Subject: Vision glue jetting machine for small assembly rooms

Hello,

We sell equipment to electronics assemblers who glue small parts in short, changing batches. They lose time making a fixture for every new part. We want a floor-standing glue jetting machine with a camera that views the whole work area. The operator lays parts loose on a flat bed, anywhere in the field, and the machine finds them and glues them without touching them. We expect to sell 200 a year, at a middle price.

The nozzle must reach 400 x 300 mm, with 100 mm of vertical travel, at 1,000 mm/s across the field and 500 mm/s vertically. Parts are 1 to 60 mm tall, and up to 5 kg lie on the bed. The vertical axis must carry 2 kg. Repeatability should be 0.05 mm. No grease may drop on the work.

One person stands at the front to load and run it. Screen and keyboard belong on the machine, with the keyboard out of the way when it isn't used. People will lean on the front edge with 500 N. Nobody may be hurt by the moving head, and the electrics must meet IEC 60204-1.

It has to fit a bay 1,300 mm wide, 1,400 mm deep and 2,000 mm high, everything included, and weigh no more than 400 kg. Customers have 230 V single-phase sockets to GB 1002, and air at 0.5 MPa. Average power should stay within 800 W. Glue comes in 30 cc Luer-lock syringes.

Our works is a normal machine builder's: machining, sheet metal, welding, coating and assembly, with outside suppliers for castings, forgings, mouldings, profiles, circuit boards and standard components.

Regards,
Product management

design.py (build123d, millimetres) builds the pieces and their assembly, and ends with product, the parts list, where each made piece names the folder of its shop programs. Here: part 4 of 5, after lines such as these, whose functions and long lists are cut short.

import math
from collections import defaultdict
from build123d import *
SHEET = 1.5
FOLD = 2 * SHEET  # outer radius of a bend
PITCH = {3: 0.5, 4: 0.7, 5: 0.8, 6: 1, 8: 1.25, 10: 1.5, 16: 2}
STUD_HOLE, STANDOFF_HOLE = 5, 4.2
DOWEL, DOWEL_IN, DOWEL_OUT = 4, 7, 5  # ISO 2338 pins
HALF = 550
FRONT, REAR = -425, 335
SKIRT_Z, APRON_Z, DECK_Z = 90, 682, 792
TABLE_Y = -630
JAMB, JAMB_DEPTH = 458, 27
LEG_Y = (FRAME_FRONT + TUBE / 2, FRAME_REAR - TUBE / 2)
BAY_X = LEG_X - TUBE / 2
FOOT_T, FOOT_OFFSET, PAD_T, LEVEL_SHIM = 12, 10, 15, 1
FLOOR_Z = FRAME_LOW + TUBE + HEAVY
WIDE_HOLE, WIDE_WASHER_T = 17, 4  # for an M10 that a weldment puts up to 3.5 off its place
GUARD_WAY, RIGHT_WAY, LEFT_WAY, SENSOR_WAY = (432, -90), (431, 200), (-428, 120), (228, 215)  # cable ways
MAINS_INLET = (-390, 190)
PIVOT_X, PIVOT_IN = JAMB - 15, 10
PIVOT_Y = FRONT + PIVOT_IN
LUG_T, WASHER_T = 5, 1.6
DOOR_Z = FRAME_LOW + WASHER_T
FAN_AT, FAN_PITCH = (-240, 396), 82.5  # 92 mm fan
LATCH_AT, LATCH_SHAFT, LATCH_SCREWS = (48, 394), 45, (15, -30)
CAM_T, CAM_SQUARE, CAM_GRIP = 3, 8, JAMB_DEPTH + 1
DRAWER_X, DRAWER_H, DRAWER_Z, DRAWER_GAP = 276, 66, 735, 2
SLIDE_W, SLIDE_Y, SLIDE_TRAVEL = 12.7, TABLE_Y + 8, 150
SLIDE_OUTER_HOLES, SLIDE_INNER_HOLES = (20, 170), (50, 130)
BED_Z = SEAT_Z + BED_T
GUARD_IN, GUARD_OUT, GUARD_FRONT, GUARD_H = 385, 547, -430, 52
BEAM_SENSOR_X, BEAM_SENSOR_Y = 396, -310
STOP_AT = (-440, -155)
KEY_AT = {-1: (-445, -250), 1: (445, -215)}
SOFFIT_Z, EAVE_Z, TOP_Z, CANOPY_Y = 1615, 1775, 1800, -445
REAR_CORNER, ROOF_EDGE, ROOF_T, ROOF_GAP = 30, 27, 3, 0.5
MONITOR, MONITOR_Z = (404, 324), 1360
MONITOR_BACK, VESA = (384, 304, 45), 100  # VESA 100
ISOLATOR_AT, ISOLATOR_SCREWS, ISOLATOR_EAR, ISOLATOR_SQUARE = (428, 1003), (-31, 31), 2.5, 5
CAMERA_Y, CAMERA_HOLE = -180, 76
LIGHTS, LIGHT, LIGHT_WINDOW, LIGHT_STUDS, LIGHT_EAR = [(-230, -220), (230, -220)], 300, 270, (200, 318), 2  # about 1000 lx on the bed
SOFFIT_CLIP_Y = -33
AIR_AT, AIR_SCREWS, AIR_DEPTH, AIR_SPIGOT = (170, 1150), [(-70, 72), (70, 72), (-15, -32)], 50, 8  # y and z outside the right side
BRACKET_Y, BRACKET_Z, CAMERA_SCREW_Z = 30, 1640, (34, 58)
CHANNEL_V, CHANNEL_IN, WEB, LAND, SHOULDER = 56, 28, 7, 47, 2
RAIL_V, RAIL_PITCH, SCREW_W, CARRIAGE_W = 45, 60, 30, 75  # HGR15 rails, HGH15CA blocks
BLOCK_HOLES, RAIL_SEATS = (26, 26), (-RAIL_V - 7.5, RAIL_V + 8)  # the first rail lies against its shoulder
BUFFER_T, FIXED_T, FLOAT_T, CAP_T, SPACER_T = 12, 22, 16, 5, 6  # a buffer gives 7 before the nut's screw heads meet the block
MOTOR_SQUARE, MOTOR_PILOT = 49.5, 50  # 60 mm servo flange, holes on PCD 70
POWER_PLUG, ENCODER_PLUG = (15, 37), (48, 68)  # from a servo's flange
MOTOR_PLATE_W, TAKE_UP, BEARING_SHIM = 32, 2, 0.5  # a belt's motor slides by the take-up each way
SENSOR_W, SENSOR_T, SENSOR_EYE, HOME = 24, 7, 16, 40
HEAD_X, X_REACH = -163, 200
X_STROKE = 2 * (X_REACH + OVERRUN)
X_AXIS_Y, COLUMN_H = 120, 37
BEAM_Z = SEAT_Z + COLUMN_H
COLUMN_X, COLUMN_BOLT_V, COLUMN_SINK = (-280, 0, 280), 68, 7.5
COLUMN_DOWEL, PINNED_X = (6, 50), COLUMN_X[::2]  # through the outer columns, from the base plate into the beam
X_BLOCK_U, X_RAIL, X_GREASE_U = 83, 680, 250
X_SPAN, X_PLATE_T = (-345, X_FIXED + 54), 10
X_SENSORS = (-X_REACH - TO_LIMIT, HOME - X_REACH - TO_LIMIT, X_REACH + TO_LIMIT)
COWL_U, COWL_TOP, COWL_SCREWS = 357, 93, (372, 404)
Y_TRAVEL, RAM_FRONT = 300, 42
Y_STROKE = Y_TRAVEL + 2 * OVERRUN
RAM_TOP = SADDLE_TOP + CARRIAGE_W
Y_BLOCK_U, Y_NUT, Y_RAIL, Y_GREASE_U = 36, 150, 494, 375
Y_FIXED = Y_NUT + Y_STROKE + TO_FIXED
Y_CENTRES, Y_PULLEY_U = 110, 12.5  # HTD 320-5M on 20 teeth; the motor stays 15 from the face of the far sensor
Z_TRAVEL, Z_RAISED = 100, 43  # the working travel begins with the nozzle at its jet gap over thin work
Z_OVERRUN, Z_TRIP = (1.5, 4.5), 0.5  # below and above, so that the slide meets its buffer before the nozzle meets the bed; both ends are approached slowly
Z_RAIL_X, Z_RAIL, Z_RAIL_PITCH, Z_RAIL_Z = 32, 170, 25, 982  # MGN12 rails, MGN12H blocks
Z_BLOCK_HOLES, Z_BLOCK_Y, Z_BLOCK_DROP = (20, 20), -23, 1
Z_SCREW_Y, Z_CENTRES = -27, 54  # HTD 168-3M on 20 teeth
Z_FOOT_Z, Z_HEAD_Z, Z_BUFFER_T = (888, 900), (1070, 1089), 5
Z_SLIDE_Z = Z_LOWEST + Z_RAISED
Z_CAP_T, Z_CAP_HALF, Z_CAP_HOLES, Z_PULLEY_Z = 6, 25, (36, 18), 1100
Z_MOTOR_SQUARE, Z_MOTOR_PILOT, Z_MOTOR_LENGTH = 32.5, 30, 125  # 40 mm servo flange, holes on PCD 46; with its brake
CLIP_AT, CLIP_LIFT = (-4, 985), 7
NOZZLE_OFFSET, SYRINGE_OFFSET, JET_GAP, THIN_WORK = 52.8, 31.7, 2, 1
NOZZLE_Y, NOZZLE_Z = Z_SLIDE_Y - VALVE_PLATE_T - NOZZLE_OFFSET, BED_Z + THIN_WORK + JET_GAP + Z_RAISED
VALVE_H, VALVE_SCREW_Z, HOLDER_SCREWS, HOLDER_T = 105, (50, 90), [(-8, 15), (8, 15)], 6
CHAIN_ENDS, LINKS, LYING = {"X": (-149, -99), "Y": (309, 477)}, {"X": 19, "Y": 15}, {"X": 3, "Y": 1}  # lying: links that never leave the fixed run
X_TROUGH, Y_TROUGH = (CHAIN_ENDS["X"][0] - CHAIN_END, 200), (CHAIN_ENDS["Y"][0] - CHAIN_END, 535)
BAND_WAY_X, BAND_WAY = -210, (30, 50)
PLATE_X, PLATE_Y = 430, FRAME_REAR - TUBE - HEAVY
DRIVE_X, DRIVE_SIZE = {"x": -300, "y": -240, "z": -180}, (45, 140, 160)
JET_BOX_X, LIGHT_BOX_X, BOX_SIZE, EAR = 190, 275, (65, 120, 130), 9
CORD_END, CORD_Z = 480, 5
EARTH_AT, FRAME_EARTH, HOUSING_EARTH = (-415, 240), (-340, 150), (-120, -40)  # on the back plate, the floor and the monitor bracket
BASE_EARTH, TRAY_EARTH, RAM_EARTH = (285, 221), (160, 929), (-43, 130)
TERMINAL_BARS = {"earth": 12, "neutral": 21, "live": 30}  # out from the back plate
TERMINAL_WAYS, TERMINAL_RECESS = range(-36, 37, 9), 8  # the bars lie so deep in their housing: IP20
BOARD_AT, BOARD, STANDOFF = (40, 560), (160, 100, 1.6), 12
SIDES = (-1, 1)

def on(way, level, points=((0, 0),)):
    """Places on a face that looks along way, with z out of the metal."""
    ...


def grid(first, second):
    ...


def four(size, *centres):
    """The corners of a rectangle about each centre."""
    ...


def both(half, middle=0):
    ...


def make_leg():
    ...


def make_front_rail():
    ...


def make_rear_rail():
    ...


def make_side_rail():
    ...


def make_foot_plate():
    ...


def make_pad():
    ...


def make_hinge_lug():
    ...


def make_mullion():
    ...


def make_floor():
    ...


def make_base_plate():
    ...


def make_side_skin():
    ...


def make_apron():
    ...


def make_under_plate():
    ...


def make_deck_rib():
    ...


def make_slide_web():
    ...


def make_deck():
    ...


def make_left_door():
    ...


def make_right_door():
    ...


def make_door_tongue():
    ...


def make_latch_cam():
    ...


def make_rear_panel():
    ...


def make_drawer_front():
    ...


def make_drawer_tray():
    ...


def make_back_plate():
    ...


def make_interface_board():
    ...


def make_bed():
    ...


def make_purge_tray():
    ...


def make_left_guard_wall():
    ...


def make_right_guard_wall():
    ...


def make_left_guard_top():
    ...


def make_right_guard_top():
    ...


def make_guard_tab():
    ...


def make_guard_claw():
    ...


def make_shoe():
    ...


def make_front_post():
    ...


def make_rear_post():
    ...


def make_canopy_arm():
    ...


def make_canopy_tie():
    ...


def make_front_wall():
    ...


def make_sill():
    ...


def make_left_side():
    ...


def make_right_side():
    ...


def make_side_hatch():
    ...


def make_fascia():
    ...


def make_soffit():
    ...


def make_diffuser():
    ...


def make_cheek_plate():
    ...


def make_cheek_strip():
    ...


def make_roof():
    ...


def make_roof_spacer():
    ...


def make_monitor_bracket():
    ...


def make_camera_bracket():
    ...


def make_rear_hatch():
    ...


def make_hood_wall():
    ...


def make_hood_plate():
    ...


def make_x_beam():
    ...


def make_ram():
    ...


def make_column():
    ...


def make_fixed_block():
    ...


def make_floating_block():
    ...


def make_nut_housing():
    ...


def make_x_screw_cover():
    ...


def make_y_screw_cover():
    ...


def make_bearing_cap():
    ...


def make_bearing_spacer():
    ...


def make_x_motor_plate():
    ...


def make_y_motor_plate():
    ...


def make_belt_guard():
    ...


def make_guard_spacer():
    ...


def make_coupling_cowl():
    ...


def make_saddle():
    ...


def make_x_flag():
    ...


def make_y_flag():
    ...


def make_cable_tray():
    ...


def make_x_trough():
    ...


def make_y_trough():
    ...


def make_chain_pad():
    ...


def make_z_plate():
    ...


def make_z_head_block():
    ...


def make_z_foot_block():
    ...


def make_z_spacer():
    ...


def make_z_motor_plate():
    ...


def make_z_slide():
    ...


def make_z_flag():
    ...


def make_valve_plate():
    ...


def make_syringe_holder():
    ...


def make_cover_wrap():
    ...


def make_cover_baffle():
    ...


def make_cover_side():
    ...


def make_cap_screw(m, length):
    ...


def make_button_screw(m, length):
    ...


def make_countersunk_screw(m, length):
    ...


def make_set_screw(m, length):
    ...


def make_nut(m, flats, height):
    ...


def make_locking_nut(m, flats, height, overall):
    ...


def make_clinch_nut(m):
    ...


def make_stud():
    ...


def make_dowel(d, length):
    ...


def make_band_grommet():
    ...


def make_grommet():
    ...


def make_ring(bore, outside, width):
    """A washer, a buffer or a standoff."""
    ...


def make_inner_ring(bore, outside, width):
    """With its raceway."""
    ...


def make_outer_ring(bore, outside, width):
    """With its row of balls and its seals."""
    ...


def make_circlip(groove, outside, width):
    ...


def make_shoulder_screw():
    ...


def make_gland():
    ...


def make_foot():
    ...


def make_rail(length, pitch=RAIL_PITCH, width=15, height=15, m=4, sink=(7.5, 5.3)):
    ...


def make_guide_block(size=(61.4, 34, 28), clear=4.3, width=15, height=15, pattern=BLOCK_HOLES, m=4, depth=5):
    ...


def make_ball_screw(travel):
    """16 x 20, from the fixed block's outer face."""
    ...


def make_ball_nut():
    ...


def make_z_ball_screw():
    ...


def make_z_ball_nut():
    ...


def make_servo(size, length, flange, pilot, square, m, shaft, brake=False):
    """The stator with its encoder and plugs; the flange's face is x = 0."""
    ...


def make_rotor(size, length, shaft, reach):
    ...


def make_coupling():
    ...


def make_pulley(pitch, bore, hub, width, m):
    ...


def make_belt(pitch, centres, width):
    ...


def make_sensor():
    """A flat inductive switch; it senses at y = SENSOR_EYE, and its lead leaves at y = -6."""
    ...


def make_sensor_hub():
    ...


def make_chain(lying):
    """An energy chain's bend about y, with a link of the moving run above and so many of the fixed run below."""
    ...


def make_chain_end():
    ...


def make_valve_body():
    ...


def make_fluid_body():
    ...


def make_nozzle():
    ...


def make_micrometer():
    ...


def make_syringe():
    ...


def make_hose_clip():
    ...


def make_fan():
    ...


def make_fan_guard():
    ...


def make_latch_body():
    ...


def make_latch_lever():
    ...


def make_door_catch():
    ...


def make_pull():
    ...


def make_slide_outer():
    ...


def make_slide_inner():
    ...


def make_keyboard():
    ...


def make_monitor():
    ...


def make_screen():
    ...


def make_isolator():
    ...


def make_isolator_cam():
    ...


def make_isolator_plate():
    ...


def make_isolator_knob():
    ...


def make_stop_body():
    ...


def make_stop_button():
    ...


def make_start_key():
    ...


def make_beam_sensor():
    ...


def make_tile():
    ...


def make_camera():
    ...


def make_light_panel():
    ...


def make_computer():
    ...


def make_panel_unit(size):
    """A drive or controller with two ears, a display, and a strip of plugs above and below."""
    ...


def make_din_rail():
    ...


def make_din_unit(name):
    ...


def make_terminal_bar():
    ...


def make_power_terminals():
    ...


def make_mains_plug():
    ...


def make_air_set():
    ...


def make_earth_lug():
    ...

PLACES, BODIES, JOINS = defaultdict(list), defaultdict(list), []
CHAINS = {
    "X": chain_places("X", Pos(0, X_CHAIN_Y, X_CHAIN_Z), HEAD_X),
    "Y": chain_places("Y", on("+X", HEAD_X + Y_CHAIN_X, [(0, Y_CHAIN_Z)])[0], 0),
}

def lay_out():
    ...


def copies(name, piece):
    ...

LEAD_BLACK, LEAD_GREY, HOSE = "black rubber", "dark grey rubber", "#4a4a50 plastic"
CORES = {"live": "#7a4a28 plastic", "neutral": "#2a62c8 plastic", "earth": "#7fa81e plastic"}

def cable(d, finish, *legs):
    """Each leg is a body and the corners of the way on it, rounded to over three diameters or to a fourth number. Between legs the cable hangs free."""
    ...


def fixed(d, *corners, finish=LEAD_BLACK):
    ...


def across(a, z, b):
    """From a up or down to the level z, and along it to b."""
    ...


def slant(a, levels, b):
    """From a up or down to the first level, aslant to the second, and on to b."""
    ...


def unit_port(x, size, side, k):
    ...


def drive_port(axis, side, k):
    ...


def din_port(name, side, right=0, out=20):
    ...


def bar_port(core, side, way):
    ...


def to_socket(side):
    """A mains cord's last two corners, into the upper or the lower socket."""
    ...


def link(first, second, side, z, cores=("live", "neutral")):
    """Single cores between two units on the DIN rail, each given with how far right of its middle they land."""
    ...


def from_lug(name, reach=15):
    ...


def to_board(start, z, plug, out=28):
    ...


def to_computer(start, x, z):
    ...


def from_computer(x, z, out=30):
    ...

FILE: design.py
def field_leads():
    """From the cabinet to what stands still above it, and to the door's fan."""
    (right_x, right_y), (left_x, left_y), leads = RIGHT_WAY, LEFT_WAY, []
    face, plug_y, z = X_SPAN[1] + X_PLATE_T, X_AXIS_Y + 42, BEAM_Z + SCREW_W
    power, encoder = (face + sum(plug) / 2 for plug in (POWER_PLUG, ENCODER_PLUG))
    leads.append(fixed(5, (power, plug_y, z + 8), (power, right_y - 1, z + 8), *across((right_x + 7, right_y - 1, DECK_Z + 18), 730, drive_port("x", 1, 2))))
    leads.append(fixed(5, (encoder, plug_y, z - 8), (encoder, right_y - 9, z - 8), *across((right_x, right_y - 9, z - 8), 730, drive_port("x", 1, 3))))
    for dx, dy, level, name in ((-8, 0, 745, "Mains terminals"), (0, 8, 757, "Breaker")):  # to the isolator and back
        x, y, top, port = right_x + dx, right_y + dy, ISOLATOR_AT[1] + 2 * dy - 8, din_port(name, 1)
        leads.append(fixed(7, (x, SHEET + 58, top), *across((x, 85, top), BEAM_Z + COWL_TOP + 10, (x, y, level)), (BAND_WAY_X, 170, level), (*port[:2], level), port))
    for side, finish in zip(SIDES, ("red plastic", LEAD_BLACK)):  # the dump valve's coil
        x, y, way_y, low = HALF - 24, AIR_AT[0] - 9 + side, right_y + 6 + side, DECK_Z + 24
        coil = [(HALF - AIR_SPIGOT, y, AIR_AT[1]), *slant((x, y, AIR_AT[1]), (1000, 900), (x, way_y, low))]
        cabinet = [(a + 1.25 * side, b, c) for a, b, c in to_board((right_x + 7, way_y, low), 435 + side, "dump valve")]
        leads.append(fixed(1.5, *coil, *cabinet, finish=finish))
    for k, (u, plug) in enumerate(zip(X_SENSORS, ("x low", "x home", "x high"))):
        y, lane, low = X_AXIS_Y + CHANNEL_V + SENSOR_T / 2, X_AXIS_Y + COLUMN_BOLT_V + 16, DECK_Z + 14 + 4 * k
        behind = [(u, lane, low), (X_TROUGH[1], lane, low)] if u < 0 else []
        leads.append(fixed(2.5, (u, y, BEAM_Z + SENSOR_W - 6), (u, y, low), *behind, *to_board((SENSOR_WAY[0] + 4 * (k - 1), SENSOR_WAY[1] - 4, low), 660 - 5 * k, plug, 40), finish=LEAD_GREY))
    lug, way = from_lug("base", BASE_EARTH[0] - SENSOR_WAY[0] - 18)
    leads.append(fixed(3, lug, way, (*way[:2], 680), *across((DRIVE_X["z"] + 35, PLATE_Y - TERMINAL_BARS["earth"], 680), 385, bar_port("earth", 1, 7)), finish=CORES["earth"]))

    way_x, way_y, top = *GUARD_WAY, DECK_Z + GUARD_H
    for side, right, beam in zip(SIDES, (0, 15), ("sender", "receiver")):
        way = across((side * (way_x + 7), way_y, DECK_Z + 5), 672, din_port("Safety relay", 1, right, 90))
        leads.append(fixed(3, (*KEY_AT[side], top - 8), (*KEY_AT[side], DECK_Z + 5), *way, finish=LEAD_GREY))
        x, level = side * (way_x - 8), BED_Z + 8
        leads.append(fixed(3, (side * (BEAM_SENSOR_X + 6), BEAM_SENSOR_Y, level), (x, BEAM_SENSOR_Y, level), *to_board((x, way_y, level), 666, beam), finish=LEAD_GREY))
    leads.append(fixed(4, (*STOP_AT, top - 30), (*STOP_AT, DECK_Z + 7), *across((-way_x, way_y + 4, DECK_Z + 7), 684, din_port("Safety relay", 1, -15, 90))))

    def down_wall(lane, top, dx, dy):
        """Through the clips on the front wall, to a place over the base plate's left way."""
        x, y, low = left_x + lane, SHEET + CLIP_LIFT, DECK_Z + 60
        return [(x, y, top), (x, y, low)], (left_x + dx, left_y + dy, low)

    (light_x, light_y), low, plug_z = LIGHTS[0], SOFFIT_Z + SHEET + CLIP_LIFT, BRACKET_Z + 73
    wall, way = down_wall(-6, BRACKET_Z, -9, 0)
    lane = [(x, SOFFIT_CLIP_Y - 8, low) for x in (-60, wall[0][0])]
    leads.append(fixed(5, (-8, CAMERA_Y, plug_z), (-60, CAMERA_Y, plug_z), (-60, CAMERA_Y, low), *lane, *wall, *to_computer(way, -80, 190)))
    wall, way = down_wall(-10.7, BRACKET_Z, -4, 7)
    leads.append(fixed(4, (light_x - LIGHT / 2, light_y, low), (wall[0][0], light_y, low), *wall, *across(way, 722, unit_port(LIGHT_BOX_X, BOX_SIZE, 1, 2))))
    leads.append(fixed(4, *[(x, light_y - 100, low) for x in both(-light_x - LIGHT / 2)]))
    level, back = MONITOR_Z - 120, MONITOR_BACK[2]
    wall, way = down_wall(0, level, 0, -7)
    leads.append(fixed(6, (-160, back, level), (-160, back + 30, level), *wall, *to_computer(way, -80, 210)))
    wall, way = down_wall(6, level - 20, 5, 6)
    bend, socket = to_socket(1)
    leads.append(fixed(6, (-160, back, level - 20), (-160, back + 30, level - 20), *wall, *across(way, 440, bend), socket))
    wall, way = down_wall(10.5, MONITOR_Z + HOUSING_EARTH[1], 9, -2)
    leads.append(fixed(3, *from_lug("housing", 100), *wall, *across(way, 420, din_port("Mains terminals", 1, -10, 12)), finish=CORES["earth"]))

    (x, z), y = FAN_AT, FRONT + SHEET + CLIP_LIFT
    for side, finish in zip(SIDES, ("red plastic", LEAD_BLACK)):
        hinge_x, level = 25 - PIVOT_X + 3 * side, z - 3 * side
        door = [(x - 46, y, level), (hinge_x, y, level), (hinge_x, y, z - 30)]
        cabinet = [(a + 1.25 * side, b, c) for a, b, c in to_board((CLIP_LIFT - BAY_X, LEG_Y[0] - 2 * side, z - 30), 655 + 2 * side, "fan")]
        leads.append(cable(1.2, finish, ("left door", door), ("frame", cabinet)))
    return leads

def panel_wires():
    """Mains and air from the floor, and the wiring on the back plate."""
    mains, air, low = din_port("Mains terminals", -1), (HALF + 23, AIR_AT[0] + 108, AIR_AT[1]), FLOOR_Z + 45
    earth, (lug, bend), ways = din_port("Mains terminals", -1, 8, 8), from_lug("frame"), TERMINAL_WAYS
    wires = [
        fixed(8, (MAINS_INLET[0], CORD_END, CORD_Z), (*MAINS_INLET, CORD_Z), (*MAINS_INLET, low), (*mains[:2], low + 65), mains),
        fixed(8, (air[0], CORD_END, CORD_Z), (air[0], REAR - 20, CORD_Z), (air[0], REAR - 20, air[2]), air, finish=HOSE),
        fixed(3, from_lug("back plate")[0], (*earth[:2], EARTH_AT[1]), earth, finish=CORES["earth"]),
        fixed(3, lug, *across(bend, 265, din_port("Mains terminals", -1, 10, 32)), finish=CORES["earth"]),
        *link(("Mains terminals", 8), ("Power terminals", ways[1]), 1, 405, ["earth"]),
        *link(("Breaker", 0), ("Mains filter", 0), -1, 250),
        *link(("Mains filter", 0), ("Power terminals", ways[0]), 1, 395, CORES),
        *link(("Power terminals", ways[8]), ("Contactor", 0), -1, 255),
        *link(("Power terminals", ways[6]), ("Power supply", 0), -1, 235, CORES),
        *link(("Power terminals", ways[4]), ("Mains sockets", 0), -1, 222, CORES),
        fixed(3, *across(din_port("Safety relay", -1, -10, 60), 255, din_port("Contactor", -1, 10, 60)), finish=LEAD_GREY),  # coil
        fixed(3, *across(din_port("Safety relay", -1, 10, 60), 245, din_port("Contactor", -1, -10, 60)), finish=LEAD_GREY),  # mirror contact
        fixed(3, *across(din_port("Power supply", 1, -20), 405, din_port("Safety relay", 1, 15)), finish=LEAD_GREY),
        fixed(4, *to_board(din_port("Power supply", 1, -10, 40), 450, "supply"), finish=LEAD_GREY),
        fixed(3, *to_board(din_port("Safety relay", 1, 0), 440, "relay"), finish=LEAD_GREY),
        fixed(3, *to_board(drive_port("z", 1, 2), 665, "z drive"), finish=LEAD_GREY),
    ]
    for hand in ("left", "right"):  # each door's earth strap
        door, floor = from_lug(f"{hand} door"), from_lug(f"{hand} floor")
        x, y, _ = floor[1]
        wires.append(cable(3, CORES["earth"], (f"{hand} door", [*door, (*door[1][:2], low)]), ("frame", [(x, y, low), *floor[::-1]])))
    for k, axis in enumerate("xyz"):  # each drive's earth, mains, stop circuit and commands
        wires.append(fixed(3, *slant(bar_port("earth", 1, 2 + k), (412, 455), drive_port(axis, -1, 0)), finish=CORES["earth"]))
        wires.append(fixed(5, *slant(din_port("Contactor", 1, 15 * k - 15, 65), (390, 450), drive_port(axis, -1, 1))))
        wires.append(fixed(4, *across(din_port("Safety relay", 1, 15 * k - 15, 72), 426 + 6 * k, drive_port(axis, -1, 3)), finish=LEAD_GREY))
        port, corner = from_computer(-60 + 20 * k, 290)
        wires.append(fixed(6, port, *across(corner, 400 + 8 * k, drive_port(axis, -1, 2)), finish=LEAD_GREY))
    for x, out in ((JET_BOX_X, 65), (LIGHT_BOX_X, 85)):
        wires.append(fixed(4, *across(din_port("Power supply", 1, 8, out), 420, unit_port(x, BOX_SIZE, -1, 1)), finish=LEAD_GREY))
        port, corner = from_computer(x - 100, 290)
        wires.append(fixed(4, port, *across(corner, 400, unit_port(x, BOX_SIZE, -1, 2)), finish=LEAD_GREY))
    port, corner = from_computer(35, 290)
    wires.append(fixed(7, port, *to_board(corner, 400, "card", 50), finish=LEAD_GREY))
    port, corner = from_computer(-40, 225, 50)
    bend, socket = to_socket(-1)
    return wires + [fixed(6, port, corner, (*bend[:2], corner[2]), bend, socket)]


# Materials, finishes and bought units

S235, DC01, ALU = "mild steel S235", "steel DC01", "aluminium 6061-T6"
WHITE, YELLOW, GREEN = "#efefec paint", "#f2c414 paint", "#56625a paint"
CLEAR_ALU, BLACK_ALU, ZINC, STEEL = "anodised aluminium", "black anodised aluminium", "zinc steel", "steel"
BLACK, GREY, RED = "black plastic", "grey plastic", "#d0141e plastic"
X_SCREW, Y_SCREW, Z_SCREW = "ball screw 1620 C5 x 589 with preloaded nut", "ball screw 1620 C5 x 489 with preloaded nut", "ball screw 1210 C5 x 228 with nut"
SERVO = "AC servo motor 60 flange, 400 W, 1.27 N m, 3000 rpm, 17-bit encoder"
Z_SERVO = "AC servo motor 40 flange, 100 W, 0.32 N m, 3000 rpm, 17-bit encoder, 24 V brake"
VALVE = "pneumatic jet valve with stroke micrometer, 24 V 15 W, 200 Hz, warmed nozzle with PT100"
LATCH, SLIDE = "quarter-turn lever latch 138 with detent and key lock", "ball-bearing drawer slide 35 x 200 with hold-in and hold-out detents of 15 N"
TERMINALS = "DIN distribution terminals 230 V 24 A, finger-safe, with rail clip"
DISPLAY = "LCD monitor 19 inch, 230 V 20 W, VESA 100"
HANDLE, STOP = "rotary isolator handle 76 with detent", "latching emergency stop switch 22 mm, 2 NC"
SWITCH = "load-break switch 2 poles 230 V 20 A, for a 5 mm square shaft"
PAIR_7001, PAIR_708 = (f"angular contact ball bearing {size} AC P5, of a matched DF pair with light preload" for size in (7001, 708))


def made(name, material, finish):
    return {"folder": name.lower().replace(" ", "_"), "material": material, "finish": finish}


def bought(name, finish, grams, tapped_holes=None):
    return {"bought": name, "finish": finish, "grams": grams} | ({"threads": tapped_holes} if tapped_holes else {})


def threads(places, d, length, male=False, pitch=None):
    return [{"male": male, "d": d, "pitch": pitch or PITCH[d], "from": list(p.position), "to": list((p * Pos(0, 0, -length)).position)} for p in places]


def door_swing():
    """The angle at which a door's face meets the jamb's rounded edge."""
    x, y = JAMB + FOLD - PIVOT_X, PIVOT_IN - FOLD
    return round(180 - math.degrees(math.asin((PIVOT_IN + FOLD) / math.hypot(x, y)) + math.atan2(y, x)), 1)


if __name__ == "__main__":
    order = lay_out()
    assembly = Compound(children=[
        *copies("Leg", make_leg()),  # Leg
        *copies("Front rail", make_front_rail()),  # Front rail
        *copies("Rear rail", make_rear_rail()),  # Rear rail
        *copies("Side rail", make_side_rail()),  # Side rail
        *copies("Foot plate", make_foot_plate()),  # Foot plate
        *copies("Pad", make_pad()),  # Pad
        *copies("Hinge lug", make_hinge_lug()),  # Hinge lug
        *copies("Mullion", make_mullion()),  # Mullion
        *copies("Shoe", make_shoe()),  # Shoe
        *copies("Front post", make_front_post()),  # Front post
        *copies("Rear post", make_rear_post()),  # Rear post
        *copies("Canopy arm", make_canopy_arm()),  # Canopy arm
        *copies("Canopy tie", make_canopy_tie()),  # Canopy tie
        *copies("Deck rib", make_deck_rib()),  # Deck rib
        *copies("Door tongue", make_door_tongue()),  # Door tongue
        *copies("Floor", make_floor()),  # Floor
        *copies("Side skin", make_side_skin()),  # Side skin
        *copies("Apron", make_apron()),  # Apron
        *copies("Under plate", make_under_plate()),  # Under plate
        *copies("Slide web", make_slide_web()),  # Slide web
        *copies("Deck", make_deck()),  # Deck
        *copies("Left door", make_left_door()),  # Left door
        *copies("Right door", make_right_door()),  # Right door
        *copies("Rear panel", make_rear_panel()),  # Rear panel
        *copies("Drawer front", make_drawer_front()),  # Drawer front
        *copies("Drawer tray", make_drawer_tray()),  # Drawer tray
        *copies("Front wall", make_front_wall()),  # Front wall
        *copies("Sill", make_sill()),  # Sill
        *copies("Left side", make_left_side()),  # Left side
        *copies("Right side", make_right_side()),  # Right side
        *copies("Fascia", make_fascia()),  # Fascia
        *copies("Cheek plate", make_cheek_plate()),  # Cheek plate
        *copies("Cheek strip", make_cheek_strip()),  # Cheek strip
        *copies("Monitor bracket", make_monitor_bracket()),  # Monitor bracket
        *copies("Rear hatch", make_rear_hatch()),  # Rear hatch
        *copies("Side hatch", make_side_hatch()),  # Side hatch
        *copies("Soffit", make_soffit()),  # Soffit
        *copies("Hood wall", make_hood_wall()),  # Hood wall
        *copies("Hood plate", make_hood_plate()),  # Hood plate
        *copies("Left guard wall", make_left_guard_wall()),  # Left guard wall
        *copies("Right guard wall", make_right_guard_wall()),  # Right guard wall
        *copies("Left guard top", make_left_guard_top()),  # Left guard top
        *copies("Right guard top", make_right_guard_top()),  # Right guard top
        *copies("Cover wrap", make_cover_wrap()),  # Cover wrap
        *copies("Cover side", make_cover_side()),  # Cover side
        *copies("Cover baffle", make_cover_baffle()),  # Cover baffle
        *copies("Guard tab", make_guard_tab()),  # Guard tab
        *copies("Guard claw", make_guard_claw()),  # Guard claw
        *copies("Camera bracket", make_camera_bracket()),  # Camera bracket
        *copies("Coupling cowl", make_coupling_cowl()),  # Coupling cowl
        *copies("Belt guard", make_belt_guard()),  # Belt guard
        *copies("Latch cam", make_latch_cam()),  # Latch cam
        *copies("X flag", make_x_flag()),  # X flag
        *copies("Y flag", make_y_flag()),  # Y flag
        *copies("Z flag", make_z_flag()),  # Z flag
        *copies("Cable tray", make_cable_tray()),  # Cable tray
        *copies("X trough", make_x_trough()),  # X trough
        *copies("Y trough", make_y_trough()),  # Y trough
        *copies("Chain pad", make_chain_pad()),  # Chain pad
        *copies("X screw cover", make_x_screw_cover()),  # X screw cover
        *copies("Y screw cover", make_y_screw_cover()),  # Y screw cover
        *copies("Bearing cap", make_bearing_cap()),  # Bearing cap
        *copies("Base plate", make_base_plate()),  # Base plate
        *copies("Back plate", make_back_plate()),  # Back plate
        *copies("Roof", make_roof()),  # Roof
        *copies("Diffuser", make_diffuser()),  # Diffuser
        *copies("Interface board", make_interface_board()),  # Interface board
        *copies("Roof spacer", make_roof_spacer()),  # Roof spacer
        *copies("Guard spacer", make_guard_spacer()),  # Guard spacer
        *copies("Bearing spacer", make_bearing_spacer()),  # Bearing spacer
        *copies("Z spacer", make_z_spacer()),  # Z spacer
        *copies("X beam", make_x_beam()),  # X beam
        *copies("Ram", make_ram()),  # Ram
        *copies("Column", make_column()),  # Column
        *copies("Fixed block", make_fixed_block()),  # Fixed block
        *copies("Floating block", make_floating_block()),  # Floating block
        *copies("Nut housing", make_nut_housing()),  # Nut housing
        *copies("Saddle", make_saddle()),  # Saddle
        *copies("Y motor plate", make_y_motor_plate()),  # Y motor plate
        *copies("Z head block", make_z_head_block()),  # Z head block
        *copies("Z motor plate", make_z_motor_plate()),  # Z motor plate
        *copies("X motor plate", make_x_motor_plate()),  # X motor plate
        *copies("Z plate", make_z_plate()),  # Z plate
        *copies("Z foot block", make_z_foot_block()),  # Z foot block
        *copies("Z slide", make_z_slide()),  # Z slide
        *copies("Valve plate", make_valve_plate()),  # Valve plate
        *copies("Syringe holder", make_syringe_holder()),  # Syringe holder
        *copies("Bed", make_bed()),  # Bed
        *copies("Purge tray", make_purge_tray()),  # Purge tray
        *copies("Foot", make_foot()),  # Foot
        *copies("X rail", make_rail(X_RAIL)),  # X rail
        *copies("Y rail", make_rail(Y_RAIL)),  # Y rail
        *copies("Guide block", make_guide_block()),  # Guide block
        *copies("Z rail", make_rail(Z_RAIL, Z_RAIL_PITCH, 12, 8, 3, (6, 4.5))),  # Z rail
        *copies("Z guide block", make_guide_block((45.4, 27, 13), 3, 12, 8, Z_BLOCK_HOLES, 3, 3.5)),  # Z guide block
        *copies("X ball screw", make_ball_screw(X_STROKE)),  # X ball screw
        *copies("X ball nut", make_ball_nut()),  # X ball nut
        *copies("Y ball screw", make_ball_screw(Y_STROKE)),  # Y ball screw
        *copies("Y ball nut", make_ball_nut()),  # Y ball nut
        *copies("Z ball screw", make_z_ball_screw()),  # Z ball screw
        *copies("Z ball nut", make_z_ball_nut()),  # Z ball nut
        *copies("Servo stator", make_servo(60, 115, 7, MOTOR_PILOT, MOTOR_SQUARE, 5, 14)),  # Servo stator
        *copies("Servo rotor", make_rotor(60, 115, 14, 30)),  # Servo rotor
        *copies("Z servo stator", make_servo(40, Z_MOTOR_LENGTH, 4, Z_MOTOR_PILOT, Z_MOTOR_SQUARE, 4, 8, brake=True)),  # Z servo stator
        *copies("Z servo rotor", make_rotor(40, Z_MOTOR_LENGTH, 8, 25)),  # Z servo rotor
        *copies("Coupling", make_coupling()),  # Coupling
        *copies("Y screw pulley", make_pulley(5, 10, 24, 11, 4)),  # Y screw pulley
        *copies("Y motor pulley", make_pulley(5, 14, 24, 11, 4)),  # Y motor pulley
        *copies("Z screw pulley", make_pulley(3, 6, 16, 8, 3)),  # Z screw pulley
        *copies("Z motor pulley", make_pulley(3, 8, 16, 8, 3)),  # Z motor pulley
        *copies("Y belt", make_belt(5, Y_CENTRES, 9)),  # Y belt
        *copies("Z belt", make_belt(3, Z_CENTRES, 6)),  # Z belt
        *copies("Bearing 7001 outer", make_outer_ring(12, 28, 8)),  # Bearing 7001 outer
        *copies("Bearing 7001 inner", make_inner_ring(12, 28, 8)),  # Bearing 7001 inner
        *copies("Bearing 708 outer", make_outer_ring(8, 22, 7)),  # Bearing 708 outer
        *copies("Bearing 708 inner", make_inner_ring(8, 22, 7)),  # Bearing 708 inner
        *copies("Bearing 6000 outer", make_outer_ring(10, 26, 8)),  # Bearing 6000 outer
        *copies("Bearing 6000 inner", make_inner_ring(10, 26, 8)),  # Bearing 6000 inner
        *copies("Bearing 626 outer", make_outer_ring(6, 19, 6)),  # Bearing 626 outer
        *copies("Bearing 626 inner", make_inner_ring(6, 19, 6)),  # Bearing 626 inner
        *copies("Buffer", make_ring(18, 28, BUFFER_T)),  # Buffer
        *copies("Z buffer", make_ring(14, 23, Z_BUFFER_T)),  # Z buffer
        *copies("Travel sensor", make_sensor()),  # Travel sensor
        *copies("Sensor hub", make_sensor_hub()),  # Sensor hub
        *copies("X chain", make_chain(LYING["X"])),  # X chain
        *copies("Y chain", make_chain(LYING["Y"])),  # Y chain
        *copies("Chain end", make_chain_end()),  # Chain end
        *copies("Valve body", make_valve_body()),  # Valve body
        *copies("Fluid body", make_fluid_body()),  # Fluid body
        *copies("Nozzle", make_nozzle()),  # Nozzle
        *copies("Micrometer", make_micrometer()),  # Micrometer
        *copies("Syringe", make_syringe()),  # Syringe
        *copies("Hose clip", make_hose_clip()),  # Hose clip
        *copies("Fan", make_fan()),  # Fan
        *copies("Fan guard", make_fan_guard()),  # Fan guard
        *copies("Latch body", make_latch_body()),  # Latch body
        *copies("Latch lever", make_latch_lever()),  # Latch lever
        *copies("Door catch", make_door_catch()),  # Door catch
        *copies("Door pivot", make_shoulder_screw()),  # Door pivot
        *copies("Guard stud", make_shoulder_screw()),  # Guard stud
        *copies("Door washer", make_ring(6.4, 12, WASHER_T)),  # Door washer
        *copies("Pull", make_pull()),  # Pull
        *copies("Slide outer", make_slide_outer()),  # Slide outer
        *copies("Slide inner", make_slide_inner()),  # Slide inner
        *copies("Keyboard", make_keyboard()),  # Keyboard
        *copies("Monitor", make_monitor()),  # Monitor
        *copies("Screen", make_screen()),  # Screen
        *copies("Isolator", make_isolator()),  # Isolator
        *copies("Isolator cam", make_isolator_cam()),  # Isolator cam
        *copies("Isolator plate", make_isolator_plate()),  # Isolator plate
        *copies("Isolator knob", make_isolator_knob()),  # Isolator knob
        *copies("Stop body", make_stop_body()),  # Stop body
        *copies("Stop button", make_stop_button()),  # Stop button
        *copies("Stop nut", make_nut(22, 27, 5)),  # Stop nut
        *copies("Start key", make_start_key()),  # Start key
        *copies("Beam sensor", make_beam_sensor()),  # Beam sensor
        *copies("Calibration tile", make_tile()),  # Calibration tile
        *copies("Camera", make_camera()),  # Camera
        *copies("Light panel", make_light_panel()),  # Light panel
        *copies("Computer", make_computer()),  # Computer
        *copies("Drive 400 W", make_panel_unit(DRIVE_SIZE)),  # Drive 400 W
        *copies("Drive 100 W", make_panel_unit(DRIVE_SIZE)),  # Drive 100 W
        *copies("Jet controller", make_panel_unit(BOX_SIZE)),  # Jet controller
        *copies("Light controller", make_panel_unit(BOX_SIZE)),  # Light controller
        *copies("DIN rail", make_din_rail()),  # DIN rail
        *copies("Mains terminals", make_din_unit("Mains terminals")),  # Mains terminals
        *copies("Breaker", make_din_unit("Breaker")),  # Breaker
        *copies("Mains filter", make_din_unit("Mains filter")),  # Mains filter
        *copies("Contactor", make_din_unit("Contactor")),  # Contactor
        *copies("Safety relay", make_din_unit("Safety relay")),  # Safety relay
        *copies("Power supply", make_din_unit("Power supply")),  # Power supply
        *copies("Mains sockets", make_din_unit("Mains sockets")),  # Mains sockets
        *copies("Power terminals", make_power_terminals()),  # Power terminals
        *copies("Terminal bar", make_terminal_bar()),  # Terminal bar
        *copies("Mains plug", make_mains_plug()),  # Mains plug
        *copies("Toothed washer", make_ring(5.3, 10, 0.6)),  # Toothed washer
        *copies("Circlip 10", make_circlip(9.6, 13.2, 1)),  # Circlip 10
        *copies("Circlip 6", make_circlip(5.7, 8.3, 0.7)),  # Circlip 6
        *copies("Air set", make_air_set()),  # Air set
        *copies("Earth lug", make_earth_lug()),  # Earth lug
        *copies("Gland", make_gland()),  # Gland
        *copies("Gland nut", make_nut(16, 22, 5)),  # Gland nut
        *copies("Panel washer", make_ring(4.3, 8, 0.5)),  # Panel washer
        *copies("Roof washer", make_ring(4.3, 15, 1)),  # Roof washer
        *copies("Wide washer", make_ring(10.5, 28, WIDE_WASHER_T)),  # Wide washer
        *copies("Diffuser washer", make_ring(4.3, 9, 0.8)),  # Diffuser washer
        *copies("Roof sleeve", make_ring(4.3, 7, ROOF_T)),  # Roof sleeve
        *copies("Levelling shim", make_ring(10.5, 30, LEVEL_SHIM)),  # Levelling shim
        *copies("Bearing shim", make_ring(20, 27.9, BEARING_SHIM)),  # Bearing shim
        *copies("Z bearing shim", make_ring(16, 21.9, BEARING_SHIM)),  # Z bearing shim
        *copies("Grommet", make_grommet()),  # Grommet
        *copies("Band grommet", make_band_grommet()),  # Band grommet
        *copies("Clinch nut M4", make_clinch_nut(4)),  # Clinch nut M4
        *copies("Clinch nut M5", make_clinch_nut(5)),  # Clinch nut M5
        *copies("Earth stud", make_stud()),  # Earth stud
        *copies("Light stud", make_stud()),  # Light stud
        *copies("Dowel 4x12", make_dowel(DOWEL, DOWEL_IN + DOWEL_OUT)),  # Dowel 4x12
        *copies("Dowel 6x50", make_dowel(*COLUMN_DOWEL)),  # Dowel 6x50
        *copies("Nut M5", make_nut(5, 8, 4.7)),  # Nut M5
        *copies("Washer M4", make_ring(4.3, 9, 0.8)),  # Washer M4
        *copies("Washer M5", make_ring(5.3, 10, 1)),  # Washer M5
        *copies("Locking nut M4", make_locking_nut(4, 7, 3.2, 5)),  # Locking nut M4
        *copies("Locking nut M5", make_locking_nut(5, 8, 4.7, 6.2)),  # Locking nut M5
        *copies("Standoff", make_ring(3, STANDOFF_HOLE, STANDOFF)),  # Standoff
        *copies("Nut M16", make_nut(16, 24, 14.8)),  # Nut M16
        *copies("Nut M3", make_nut(3, 5.5, 2.4)),  # Nut M3
        *copies("Lock nut M12", make_nut(12, 18, 6)),  # Lock nut M12
        *copies("Lock nut M8", make_nut(8, 13, 4)),  # Lock nut M8
        *copies("Countersunk screw M3x12", make_countersunk_screw(3, 12)),  # Countersunk screw M3x12
        *copies("Set screw M4", make_set_screw(4, 5)),  # Set screw M4
        *copies("Set screw M3", make_set_screw(3, 4)),  # Set screw M3
        *copies("Screw M3x8", make_cap_screw(3, 8)),  # Screw M3x8
        *copies("Screw M3x10", make_cap_screw(3, 10)),  # Screw M3x10
        *copies("Screw M3x20", make_cap_screw(3, 20)),  # Screw M3x20
        *copies("Screw M4x8", make_cap_screw(4, 8)),  # Screw M4x8
        *copies("Screw M4x10", make_cap_screw(4, 10)),  # Screw M4x10
        *copies("Screw M4x12", make_cap_screw(4, 12)),  # Screw M4x12
        *copies("Screw M4x16", make_cap_screw(4, 16)),  # Screw M4x16
        *copies("Screw M4x20", make_cap_screw(4, 20)),  # Screw M4x20
        *copies("Screw M4x25", make_cap_screw(4, 25)),  # Screw M4x25
        *copies("Screw M4x35", make_cap_screw(4, 35)),  # Screw M4x35
        *copies("Screw M5x16", make_cap_screw(5, 16)),  # Screw M5x16
        *copies("Screw M5x20", make_cap_screw(5, 20)),  # Screw M5x20
        *copies("Screw M5x25", make_cap_screw(5, 25)),  # Screw M5x25
        *copies("Screw M5x40", make_cap_screw(5, 40)),  # Screw M5x40
        *copies("Screw M5x50", make_cap_screw(5, 50)),  # Screw M5x50
        *copies("Screw M6x16", make_cap_screw(6, 16)),  # Screw M6x16
        *copies("Screw M6x20", make_cap_screw(6, 20)),  # Screw M6x20
        *copies("Screw M6x25", make_cap_screw(6, 25)),  # Screw M6x25
        *copies("Screw M6x40", make_cap_screw(6, 40)),  # Screw M6x40
        *copies("Screw M8x40", make_cap_screw(8, 40)),  # Screw M8x40
        *copies("Screw M10x25", make_cap_screw(10, 25)),  # Screw M10x25
        *copies("Screw M10x35", make_cap_screw(10, 35)),  # Screw M10x35
        *copies("Button screw M3x6", make_button_screw(3, 6)),  # Button screw M3x6
        *copies("Button screw M4x6", make_button_screw(4, 6)),  # Button screw M4x6
        *copies("Button screw M4x8", make_button_screw(4, 8)),  # Button screw M4x8
        *copies("Button screw M4x20", make_button_screw(4, 20)),  # Button screw M4x20
        *copies("Button screw M4x35", make_button_screw(4, 35)),  # Button screw M4x35
        *copies("Button screw M5x8", make_button_screw(5, 8)),  # Button screw M5x8
        *copies("Button screw M5x10", make_button_screw(5, 10)),  # Button screw M5x10
    ])

    z_axis = [HEAD_X, RAM_FRONT + Z_SCREW_Y, Z_SLIDE_Z]
    y_axis = [HEAD_X, Y_NUT, RAM_TOP - SCREW_W]
    x_axis = [HEAD_X, X_AXIS_Y, BEAM_Z + SCREW_W]
    nozzle = [HEAD_X, RAM_FRONT + NOZZLE_Y, NOZZLE_Z]
    x_range, z_range = list(both(X_STROKE / 2, -HEAD_X)), [-Z_RAISED - Z_OVERRUN[0], Z_TRAVEL - Z_RAISED + Z_OVERRUN[1]]
    product = {
        "name": "Panoramic-vision glue jetting machine",
        "yearly": 200,
        "pieces": {
            "Leg": made("Leg", S235, WHITE),
            "Front rail": made("Front rail", S235, WHITE),
            "Rear rail": made("Rear rail", S235, WHITE),
            "Side rail": made("Side rail", S235, WHITE),
            "Foot plate": made("Foot plate", S235, WHITE),
            "Pad": made("Pad", S235, WHITE),
            "Hinge lug": made("Hinge lug", S235, WHITE),
            "Mullion": made("Mullion", S235, WHITE),
            "Shoe": made("Shoe", S235, WHITE),
            "Front post": made("Front post", S235, WHITE),
            "Rear post": made("Rear post", S235, WHITE),
            "Canopy arm": made("Canopy arm", S235, WHITE),
            "Canopy tie": made("Canopy tie", S235, WHITE),
            "Deck rib": made("Deck rib", S235, WHITE),
            "Door tongue": made("Door tongue", S235, WHITE),
            "Floor": made("Floor", DC01, WHITE),
            "Side skin": made("Side skin", DC01, WHITE),
            "Apron": made("Apron", DC01, WHITE),
            "Under plate": made("Under plate", DC01, WHITE),
            "Slide web": made("Slide web", DC01, WHITE),
            "Deck": made("Deck", DC01, WHITE),
            "Left door": made("Left door", DC01, WHITE),
            "Right door": made("Right door", DC01, WHITE),
            "Rear panel": made("Rear panel", DC01, WHITE),
            "Drawer front": made("Drawer front", DC01, WHITE),
            "Drawer tray": made("Drawer tray", DC01, WHITE),
            "Front wall": made("Front wall", DC01, WHITE),
            "Sill": made("Sill", DC01, WHITE),
            "Left side": made("Left side", DC01, WHITE),
            "Right side": made("Right side", DC01, WHITE),
            "Fascia": made("Fascia", DC01, WHITE),
            "Cheek plate": made("Cheek plate", DC01, WHITE),
            "Cheek strip": made("Cheek strip", DC01, WHITE),
            "Monitor bracket": made("Monitor bracket", DC01, WHITE),
            "Rear hatch": made("Rear hatch", DC01, WHITE),
            "Side hatch": made("Side hatch", DC01, WHITE),
            "Soffit": made("Soffit", DC01, WHITE),
            "Hood wall": made("Hood wall", DC01, GREEN),
            "Hood plate": made("Hood plate", DC01, GREEN),
            "Left guard wall": made("Left guard wall", DC01, YELLOW),
            "Right guard wall": made("Right guard wall", DC01, YELLOW),
            "Left guard top": made("Left guard top", DC01, YELLOW),
            "Right guard top": made("Right guard top", DC01, YELLOW),
            "Cover wrap": made("Cover wrap", DC01, YELLOW),
            "Cover side": made("Cover side", DC01, YELLOW),
            "Cover baffle": made("Cover baffle", DC01, YELLOW),
            "Guard tab": made("Guard tab", S235, WHITE),
            "Guard claw": made("Guard claw", S235, YELLOW),
            "Camera bracket": made("Camera bracket", DC01, "black paint"),
            "Coupling cowl": made("Coupling cowl", DC01, "black paint"),
            "Belt guard": made("Belt guard", DC01, "black paint"),
            "Latch cam": made("Latch cam", DC01, ZINC),
            "X flag": made("X flag", DC01, ZINC),
            "Y flag": made("Y flag", DC01, ZINC),
            "Z flag": made("Z flag", DC01, ZINC),
            "Cable tray": made("Cable tray", DC01, ZINC),
            "X trough": made("X trough", DC01, ZINC),
            "Y trough": made("Y trough", DC01, ZINC),
            "Chain pad": made("Chain pad", S235, ZINC),
            "X screw cover": made("X screw cover", DC01, "black paint"),
            "Y screw cover": made("Y screw cover", DC01, "black paint"),
            "Bearing cap": made("Bearing cap", S235, "blackened steel"),
            "Base plate": made("Base plate", S235, "black paint"),
            "Back plate": made("Back plate", "galvanised steel DX51D", ZINC),
            "Roof": made("Roof", "ABS", "#efefec plastic"),
            "Diffuser": made("Diffuser", "acrylic", "#a4acab plastic"),
            "Interface board": made("Interface board", "FR4", "green plastic"),
            "Roof spacer": made("Roof spacer", ALU, "aluminium"),
            "Guard spacer": made("Guard spacer", ALU, "aluminium"),
            "Bearing spacer": made("Bearing spacer", "steel C45", "blackened steel"),
            "Z spacer": made("Z spacer", "steel C45", "blackened steel"),
            "X beam": made("X beam", "aluminium 6063-T6", BLACK_ALU),
            "Ram": made("Ram", "aluminium 6063-T6", BLACK_ALU),
            "Column": made("Column", ALU, CLEAR_ALU),
            "Fixed block": made("Fixed block", ALU, CLEAR_ALU),
            "Floating block": made("Floating block", ALU, CLEAR_ALU),
            "Nut housing": made("Nut housing", ALU, CLEAR_ALU),
            "Saddle": made("Saddle", ALU, CLEAR_ALU),
            "Y motor plate": made("Y motor plate", ALU, CLEAR_ALU),
            "Z head block": made("Z head block", ALU, CLEAR_ALU),
            "Z motor plate": made("Z motor plate", ALU, CLEAR_ALU),
            "X motor plate": made("X motor plate", ALU, BLACK_ALU),
            "Z plate": made("Z plate", ALU, BLACK_ALU),
            "Z foot block": made("Z foot block", ALU, BLACK_ALU),
            "Z slide": made("Z slide", ALU, BLACK_ALU),
            "Valve plate": made("Valve plate", ALU, BLACK_ALU),
            "Syringe holder": made("Syringe holder", ALU, BLACK_ALU),
            "Bed": made("Bed", ALU, "dark grey anodised aluminium"),
            "Purge tray": made("Purge tray", "acetal (POM)", BLACK),
            "Foot": bought("levelling foot M16 x 100, base 100", "blackened steel", 720, threads(on("+Z", SKIRT_Z + 40), 16, SKIRT_Z, male=True)),
            "X rail": bought("linear guide rail HGR15 x 680", STEEL, 985),
            "Y rail": bought("linear guide rail HGR15 x 494", STEEL, 705),
            "Guide block": bought("linear guide block HGH15CA", STEEL, 180, threads(on("+Z", 28, four(BLOCK_HOLES)), 4, 5)),
            "Z rail": bought("linear guide rail MGN12 x 170", STEEL, 110),
            "Z guide block": bought("linear guide block MGN12H", STEEL, 54, threads(on("+Z", 13, four(Z_BLOCK_HOLES)), 3, 3.5)),
            "X ball screw": bought(X_SCREW, STEEL, 845, threads(on("+X", SPACER_T + 6.5), 12, 9, male=True, pitch=1)),
            "X ball nut": bought(X_SCREW, STEEL, 240),
            "Y ball screw": bought(Y_SCREW, STEEL, 695, threads(on("+X", SPACER_T + 6.5), 12, 9, male=True, pitch=1)),
            "Y ball nut": bought(Y_SCREW, STEEL, 240),
            "Z ball screw": bought(Z_SCREW, STEEL, 165, threads(on("+Z", Z_PULLEY_Z), 8, 8, male=True, pitch=1)),
            "Z ball nut": bought(Z_SCREW, STEEL, 160),
            "Servo stator": bought(SERVO, "black paint", 1050),
            "Servo rotor": bought(SERVO, STEEL, 300),
            "Z servo stator": bought(Z_SERVO, "black paint", 540),
            "Z servo rotor": bought(Z_SERVO, STEEL, 100),
            "Coupling": bought("clamping disc coupling 34 x 35, bores 10 and 14, with its clamp screws", "aluminium", 75),
            "Y screw pulley": bought("timing pulley HTD 5M, 20 teeth, bore 10", "aluminium", 30, threads(on("+X", 12, [(0, 4)]) + on("+Y", 12, [(0, 4)]), 4, 7)),
            "Y motor pulley": bought("timing pulley HTD 5M, 20 teeth, bore 14", "aluminium", 30, threads(on("+X", 12, [(0, 4)]) + on("+Y", 12, [(0, 4)]), 4, 5)),
            "Z screw pulley": bought("timing pulley HTD 3M, 20 teeth, bore 6", "aluminium", 9, threads(on("+X", 8, [(0, 3)]) + on("+Y", 8, [(0, 3)]), 3, 5)),
            "Z motor pulley": bought("timing pulley HTD 3M, 20 teeth, bore 8", "aluminium", 9, threads(on("+X", 8, [(0, 3)]) + on("+Y", 8, [(0, 3)]), 3, 4)),
            "Y belt": bought("timing belt HTD 320-5M-9", "black rubber", 12),
            "Z belt": bought("timing belt HTD 168-3M-6", "black rubber", 3),
            "Bearing 7001 outer": bought(PAIR_7001, STEEL, 14),
            "Bearing 7001 inner": bought(PAIR_7001, STEEL, 7),
            "Bearing 708 outer": bought(PAIR_708, STEEL, 8),
            "Bearing 708 inner": bought(PAIR_708, STEEL, 4),
            "Bearing 6000 outer": {"bought": "BEARING 6000"},
            "Bearing 6000 inner": {"bought": "BEARING 6000"},
            "Bearing 626 outer": {"bought": "BEARING 626"},
            "Bearing 626 inner": {"bought": "BEARING 626"},
            "Buffer": bought("self-adhesive urethane damper ring 18 x 28 x 12, 90 Shore A", BLACK, 5),
            "Z buffer": bought("self-adhesive urethane damper ring 14 x 23 x 5, 90 Shore A", BLACK, 2),
            "Travel sensor": bought("flat inductive proximity sensor 24 V NPN, 4 mm", BLACK, 15),
            "Sensor hub": bought("sensor distribution box, 6 ports M8", BLACK, 90),
            "X chain": bought(f"energy chain 15 x 40, R 48, {LINKS['X']} links of 25", BLACK, 190),
            "Y chain": bought(f"energy chain 15 x 40, R 48, {LINKS['Y']} links of 25", BLACK, 150),
            "Chain end": bought("end bracket with strain relief for an energy chain 15 x 40", BLACK, 12),
            "Valve body": bought(VALVE, BLACK_ALU, 230, threads(on("+Y", NOZZLE_OFFSET, grid([0], VALVE_SCREW_Z)), 4, 11) + threads(on("+Z", VALVE_H, HOLDER_SCREWS), 4, 8)),
            "Fluid body": bought(VALVE, "stainless steel", 110),
            "Nozzle": bought(VALVE, "#2b35a0 plastic", 6),
            "Micrometer": bought(VALVE, "stainless steel", 40),
            "Syringe": bought("Luer-lock syringe barrel 30 cc with air cap and self-closing hose coupling", "clear", 25),
            "Hose clip": bought("self-adhesive cable clip", BLACK, 3),
            "Fan": bought("axial fan 92 x 25, 24 V 2 W, with M4 inserts", BLACK, 95, threads(on("-Y", 0, four((FAN_PITCH, FAN_PITCH))), 4, 25)),
            "Fan guard": bought("wire finger guard 92", "chrome", 20),
            "Latch body": bought(LATCH, "chrome", 150, threads(on("+Y", 0, grid([0], LATCH_SCREWS)), 4, 6)),
            "Latch lever": bought(LATCH, "chrome", 80, threads(on("+Y", CAM_GRIP + CAM_T - 0.2), 5, 12)),
            "Door catch": bought("magnetic door catch 14 x 19.5, 12 N", BLACK, 12),
            "Door pivot": bought("shoulder screw 6 x 4, M5 x 5", STEEL, 5, threads(on("+Z", 0), 5, LUG_T, male=True)),
            "Guard stud": bought("shoulder screw 6 x 4, M5 x 5", STEEL, 5, threads(on("+Z", 0), 5, LUG_T, male=True)),
            "Door washer": {"bought": "NYLON M6"},
            "Pull": bought("recessed pull 122 x 48", "#e4e4e8 plastic", 30),
            "Slide outer": bought(SLIDE, ZINC, 130),
            "Slide inner": bought(SLIDE, ZINC, 90, threads(on("-X", 0, grid(SLIDE_INNER_HOLES, [0])), 4, 6)),
            "Keyboard": bought("wireless keyboard with touch pad", BLACK, 390),
            "Monitor": bought(DISPLAY, BLACK, 3000, threads(on("+Y", MONITOR_BACK[2], four((VESA, VESA))), 4, 10)),
            "Screen": bought(DISPLAY, "#5c5e68 plastic", 500),
            "Isolator": bought(SWITCH, BLACK, 115),
            "Isolator cam": bought(SWITCH, BLACK, 15),
            "Isolator plate": bought(HANDLE, "#d8452a plastic", 40, threads(on("+Y", 0, grid([0], ISOLATOR_SCREWS)), 4, 9)),
            "Isolator knob": bought(HANDLE, RED, 25),
            "Stop body": bought(STOP, BLACK, 35, threads(on("+Z", 0), 22, 12, male=True, pitch=1)),
            "Stop button": bought(STOP, RED, 12),
            "Stop nut": bought("panel nut M22 x 1", BLACK, 3, threads(on("+Z", 5), 22, 5, pitch=1)),
            "Start key": bought("self-adhesive membrane key 36 x 124, 24 V, two circuits", "#5a7390 plastic", 8),
            "Beam sensor": bought("through-beam laser sensor head 24 V", BLACK, 12),
            "Calibration tile": bought("alumina calibration tile 164 x 28 x 5", "#8d8588 plastic", 85),
            "Camera": bought("GigE PoE camera 6 MP 3 W with 10 mm C-mount lens", "black paint", 170, threads(on("+Y", BRACKET_Y, grid([0], CAMERA_SCREW_Z)), 4, 10)),
            "Light panel": bought("LED panel light 300 x 300, 24 V 24 W, 2400 lm", CLEAR_ALU, 950),
            "Computer": bought("industrial PC with four-axis motion card and opto-coupled inputs, 230 V 150 W", "dark grey paint", 8000),
            "Drive 400 W": bought("AC servo amplifier 230 V 400 W, 2.8 A, 8.4 A peak, with STO and dynamic braking", GREY, 900),
            "Drive 100 W": bought("AC servo amplifier 230 V 100 W, 1.1 A, 3.3 A peak, with STO and brake output", GREY, 800),
            "Jet controller": bought("jet controller 24 V 20 W", "dark grey paint", 700),
            "Light controller": bought("lighting controller 24 V 60 W", "black paint", 500),
            "DIN rail": bought("DIN rail 35 x 7.5 x 480", ZINC, 155),
            "Mains terminals": bought("DIN terminal blocks L, N, PE 230 V 24 A, with rail clip", GREY, 50),
            "Breaker": bought("DIN circuit breaker 2 poles C10, with rail clip", "white plastic", 220),
            "Mains filter": bought("DIN mains filter 230 V 10 A, with rail clip", "aluminium", 320),
            "Contactor": bought("DIN contactor 9 A, coil 24 V, with mirror contact and rail clip", GREY, 350),
            "Safety relay": bought("DIN safety relay 24 V: two-channel stop, two-hand control, monitored reset, delayed outputs, with rail clip", "yellow plastic", 280),
            "Power supply": bought("DIN power supply 230 V to 24 V 10 A, with rail clip", "aluminium", 1000),
            "Mains sockets": bought("DIN socket block, two IEC 60320 F, 230 V 10 A, with rail clip", GREY, 110),
            "Power terminals": bought(TERMINALS, GREY, 50),
            "Terminal bar": bought(TERMINALS, "brass", 40),
            "Mains plug": bought("moulded mains plug GB 1002, 250 V 10 A, earthed", BLACK, 45),
            "Toothed washer": bought("toothed lock washer DIN 6798 A 5.3", ZINC, 0.3),
            "Circlip 10": bought("circlip DIN 471 10 x 1", "blackened steel", 0.4),
            "Circlip 6": bought("circlip DIN 471 6 x 0.7", "blackened steel", 0.1),
            "Air set": bought("air service unit: hand valve, 40 um filter, two regulators, 24 V dump valve", GREY, 950),
            "Earth lug": bought("ring terminal M5", "brass", 2),
            "Gland": {"bought": "GLAND M16"},
            "Gland nut": bought("gland lock nut M16 x 1.5", GREY, 2, threads(on("+Z", 5), 16, 5, pitch=1.5)),
            "Panel washer": bought("toothed lock washer DIN 6798 A 4.3", ZINC, 0.2),
            "Roof washer": bought("wide washer 4.3 x 15 x 1", ZINC, 1.3),
            "Wide washer": bought("hardened clamping washer DIN 6340 10.5 x 28 x 4", "blackened steel", 16),
            "Diffuser washer": {"bought": "NYLON M4"},
            "Roof sleeve": bought("spacer sleeve 4.3 x 7 x 3", ZINC, 0.6),
            "Levelling shim": bought("shim washer 10.5 x 30, from a set of 0.1 to 2", STEEL, 5),
            "Bearing shim": bought("shim ring DIN 988 20 x 28, from a graded set", STEEL, 1.2),
            "Z bearing shim": bought("shim ring DIN 988 16 x 22, from a graded set", STEEL, 0.7),
            "Grommet": bought("push-in cable sleeve for a 30 mm hole", "black rubber", 7) | {"material": "rubber EPDM"},
            "Band grommet": bought("push-in cable grommet for a 30 x 50 hole", "black rubber", 10) | {"material": "rubber EPDM"},
            "Clinch nut M4": {"bought": "CLINCH M4"},
            "Clinch nut M5": {"bought": "CLINCH M5"},
            "Earth stud": {"bought": "STUD M5x10"},
            "Light stud": {"bought": "STUD M5x10"},
            "Dowel 4x12": {"bought": "ISO2338 4x12"},
            "Dowel 6x50": {"bought": "ISO2338 6x50"},
            "Nut M5": {"bought": "ISO4032 M5"},
            "Washer M4": {"bought": "ISO7089 M4"},
            "Washer M5": {"bought": "ISO7089 M5"},
            "Locking nut M4": {"bought": "ISO10511 M4"},
            "Locking nut M5": {"bought": "ISO7040 M5"},
            "Standoff": {"bought": "STANDOFF M3x12"},
            "Nut M16": {"bought": "ISO4032 M16"},

            "Nut M3": {"bought": "ISO4032 M3"},
            "Lock nut M12": {"bought": "ISO4035 M12x1"},
            "Lock nut M8": {"bought": "ISO4035 M8x1"},
            "Countersunk screw M3x12": {"bought": "ISO10642 M3x12"},
            "Set screw M4": {"bought": "ISO4026 M4x5"},
            "Set screw M3": {"bought": "ISO4026 M3x4"},
            "Screw M3x8": {"bought": "ISO4762 M3x8"},
            "Screw M3x10": {"bought": "ISO4762 M3x10"},
            "Screw M3x20": {"bought": "ISO4762 M3x20"},
            "Screw M4x8": {"bought": "ISO4762 M4x8"},
            "Screw M4x10": {"bought": "ISO4762 M4x10"},
            "Screw M4x12": {"bought": "ISO4762 M4x12"},
            "Screw M4x16": {"bought": "ISO4762 M4x16"},
            "Screw M4x20": {"bought": "ISO4762 M4x20"},
            "Screw M4x25": {"bought": "ISO4762 M4x25"},
            "Screw M4x35": {"bought": "ISO4762 M4x35"},
            "Screw M5x16": {"bought": "ISO4762 M5x16"},
            "Screw M5x20": {"bought": "ISO4762 M5x20"},
            "Screw M5x25": {"bought": "ISO4762 M5x25"},
            "Screw M5x40": {"bought": "ISO4762 M5x40"},
            "Screw M5x50": {"bought": "ISO4762 M5x50"},
            "Screw M6x16": {"bought": "ISO4762 M6x16"},
            "Screw M6x20": {"bought": "ISO4762 M6x20"},
            "Screw M6x25": {"bought": "ISO4762 M6x25"},
            "Screw M6x40": {"bought": "ISO4762 M6x40"},
            "Screw M8x40": {"bought": "ISO4762 M8x40"},
            "Screw M10x25": {"bought": "ISO4762 M10x25"},
            "Screw M10x35": {"bought": "ISO4762 M10x35"},
            "Button screw M3x6": {"bought": "ISO7380 M3x6"},
            "Button screw M4x6": {"bought": "ISO7380 M4x6"},
            "Button screw M4x8": {"bought": "ISO7380 M4x8"},
            "Button screw M4x20": {"bought": "ISO7380 M4x20"},
            "Button screw M4x35": {"bought": "ISO7380 M4x35"},
            "Button screw M5x8": {"bought": "ISO7380 M5x8"},
            "Button screw M5x10": {"bought": "ISO7380 M5x10"},
        },
        "bodies": dict(BODIES),
        "joins": JOINS,  # lock nuts, set screws, door pivots and the axes' screws take threadlocker, which isn't listed
        "joints": [  # the axes' ranges run from buffer to buffer, round a working travel of 400 x 300 x 100
            {"name": "x", "type": "slide", "on": "frame", "moves": "saddle", "at": x_axis, "axis": [1, 0, 0], "range": x_range},
            {"name": "y", "type": "slide", "on": "saddle", "moves": "ram", "at": y_axis, "axis": [0, 1, 0], "range": [-Y_STROKE, 0]},
            {"name": "z", "type": "slide", "on": "ram", "moves": "slide", "at": z_axis, "axis": [0, 0, 1], "range": z_range},
            {"name": "x screw", "type": "hinge", "on": "frame", "moves": "x screw", "at": x_axis, "axis": [1, 0, 0]},
            {"name": "y screw", "type": "hinge", "on": "ram", "moves": "y screw", "at": y_axis, "axis": [0, 1, 0]},
            {"name": "y motor", "type": "hinge", "on": "ram", "moves": "y motor", "at": [HEAD_X + Y_CENTRES, Y_FIXED, y_axis[2]], "axis": [0, 1, 0]},
            {"name": "z screw", "type": "hinge", "on": "ram", "moves": "z screw", "at": z_axis, "axis": [0, 0, 1]},
            {"name": "z motor", "type": "hinge", "on": "ram", "moves": "z motor", "at": [HEAD_X, z_axis[1] + Z_CENTRES, Z_HEAD_Z[1]], "axis": [0, 0, 1]},
            {"name": "x chain", "type": "slide", "on": "frame", "moves": "x chain", "at": list(CHAINS["X"]["bend"].position), "axis": [1, 0, 0], "range": [x / 2 for x in x_range], "lifts_off": True},  # each bend only lies in its trough
            {"name": "y chain", "type": "slide", "on": "saddle", "moves": "y chain", "at": list(CHAINS["Y"]["bend"].position), "axis": [0, 1, 0], "range": [-Y_STROKE / 2, 0], "lifts_off": True},
            # A magnet holds each door shut, and open they swing free
            {"name": "left door", "type": "hinge", "on": "frame", "moves": "left door", "at": [-PIVOT_X, PIVOT_Y, DOOR_Z], "axis": [0, 0, -1], "range": [0, door_swing()], "after": {"latch": 90, "right door": 90}},
            {"name": "right door", "type": "hinge", "on": "frame", "moves": "right door", "at": [PIVOT_X, PIVOT_Y, DOOR_Z], "axis": [0, 0, 1], "range": [0, door_swing()], "after": {"latch": 90}},
            {"name": "latch", "type": "hinge", "on": "right door", "moves": "latch", "at": [LATCH_AT[0], FRONT, LATCH_AT[1] + LATCH_SHAFT], "axis": [0, -1, 0], "range": [0, 90], "holds_by": ["Latch body-1", "Latch lever-1"]},
            {"name": "drawer", "type": "slide", "on": "frame", "moves": "drawer", "at": [0, TABLE_Y, DRAWER_Z], "axis": [0, -1, 0], "range": [0, SLIDE_TRAVEL], "holds_by": ["Slide outer-1", "Slide inner-1"]},
            {"name": "isolator", "type": "hinge", "on": "frame", "moves": "isolator", "at": [ISOLATOR_AT[0], 0, ISOLATOR_AT[1]], "axis": [0, -1, 0], "range": [0, 90], "holds_by": ["Isolator plate-1", "Isolator knob-1"]},
            {"name": "stop button", "type": "slide", "on": "frame", "moves": "stop button", "at": [*STOP_AT, DECK_Z + GUARD_H], "axis": [0, 0, -1], "range": [0, 4], "holds_by": ["Stop body-1", "Stop button-1"]},
        ],
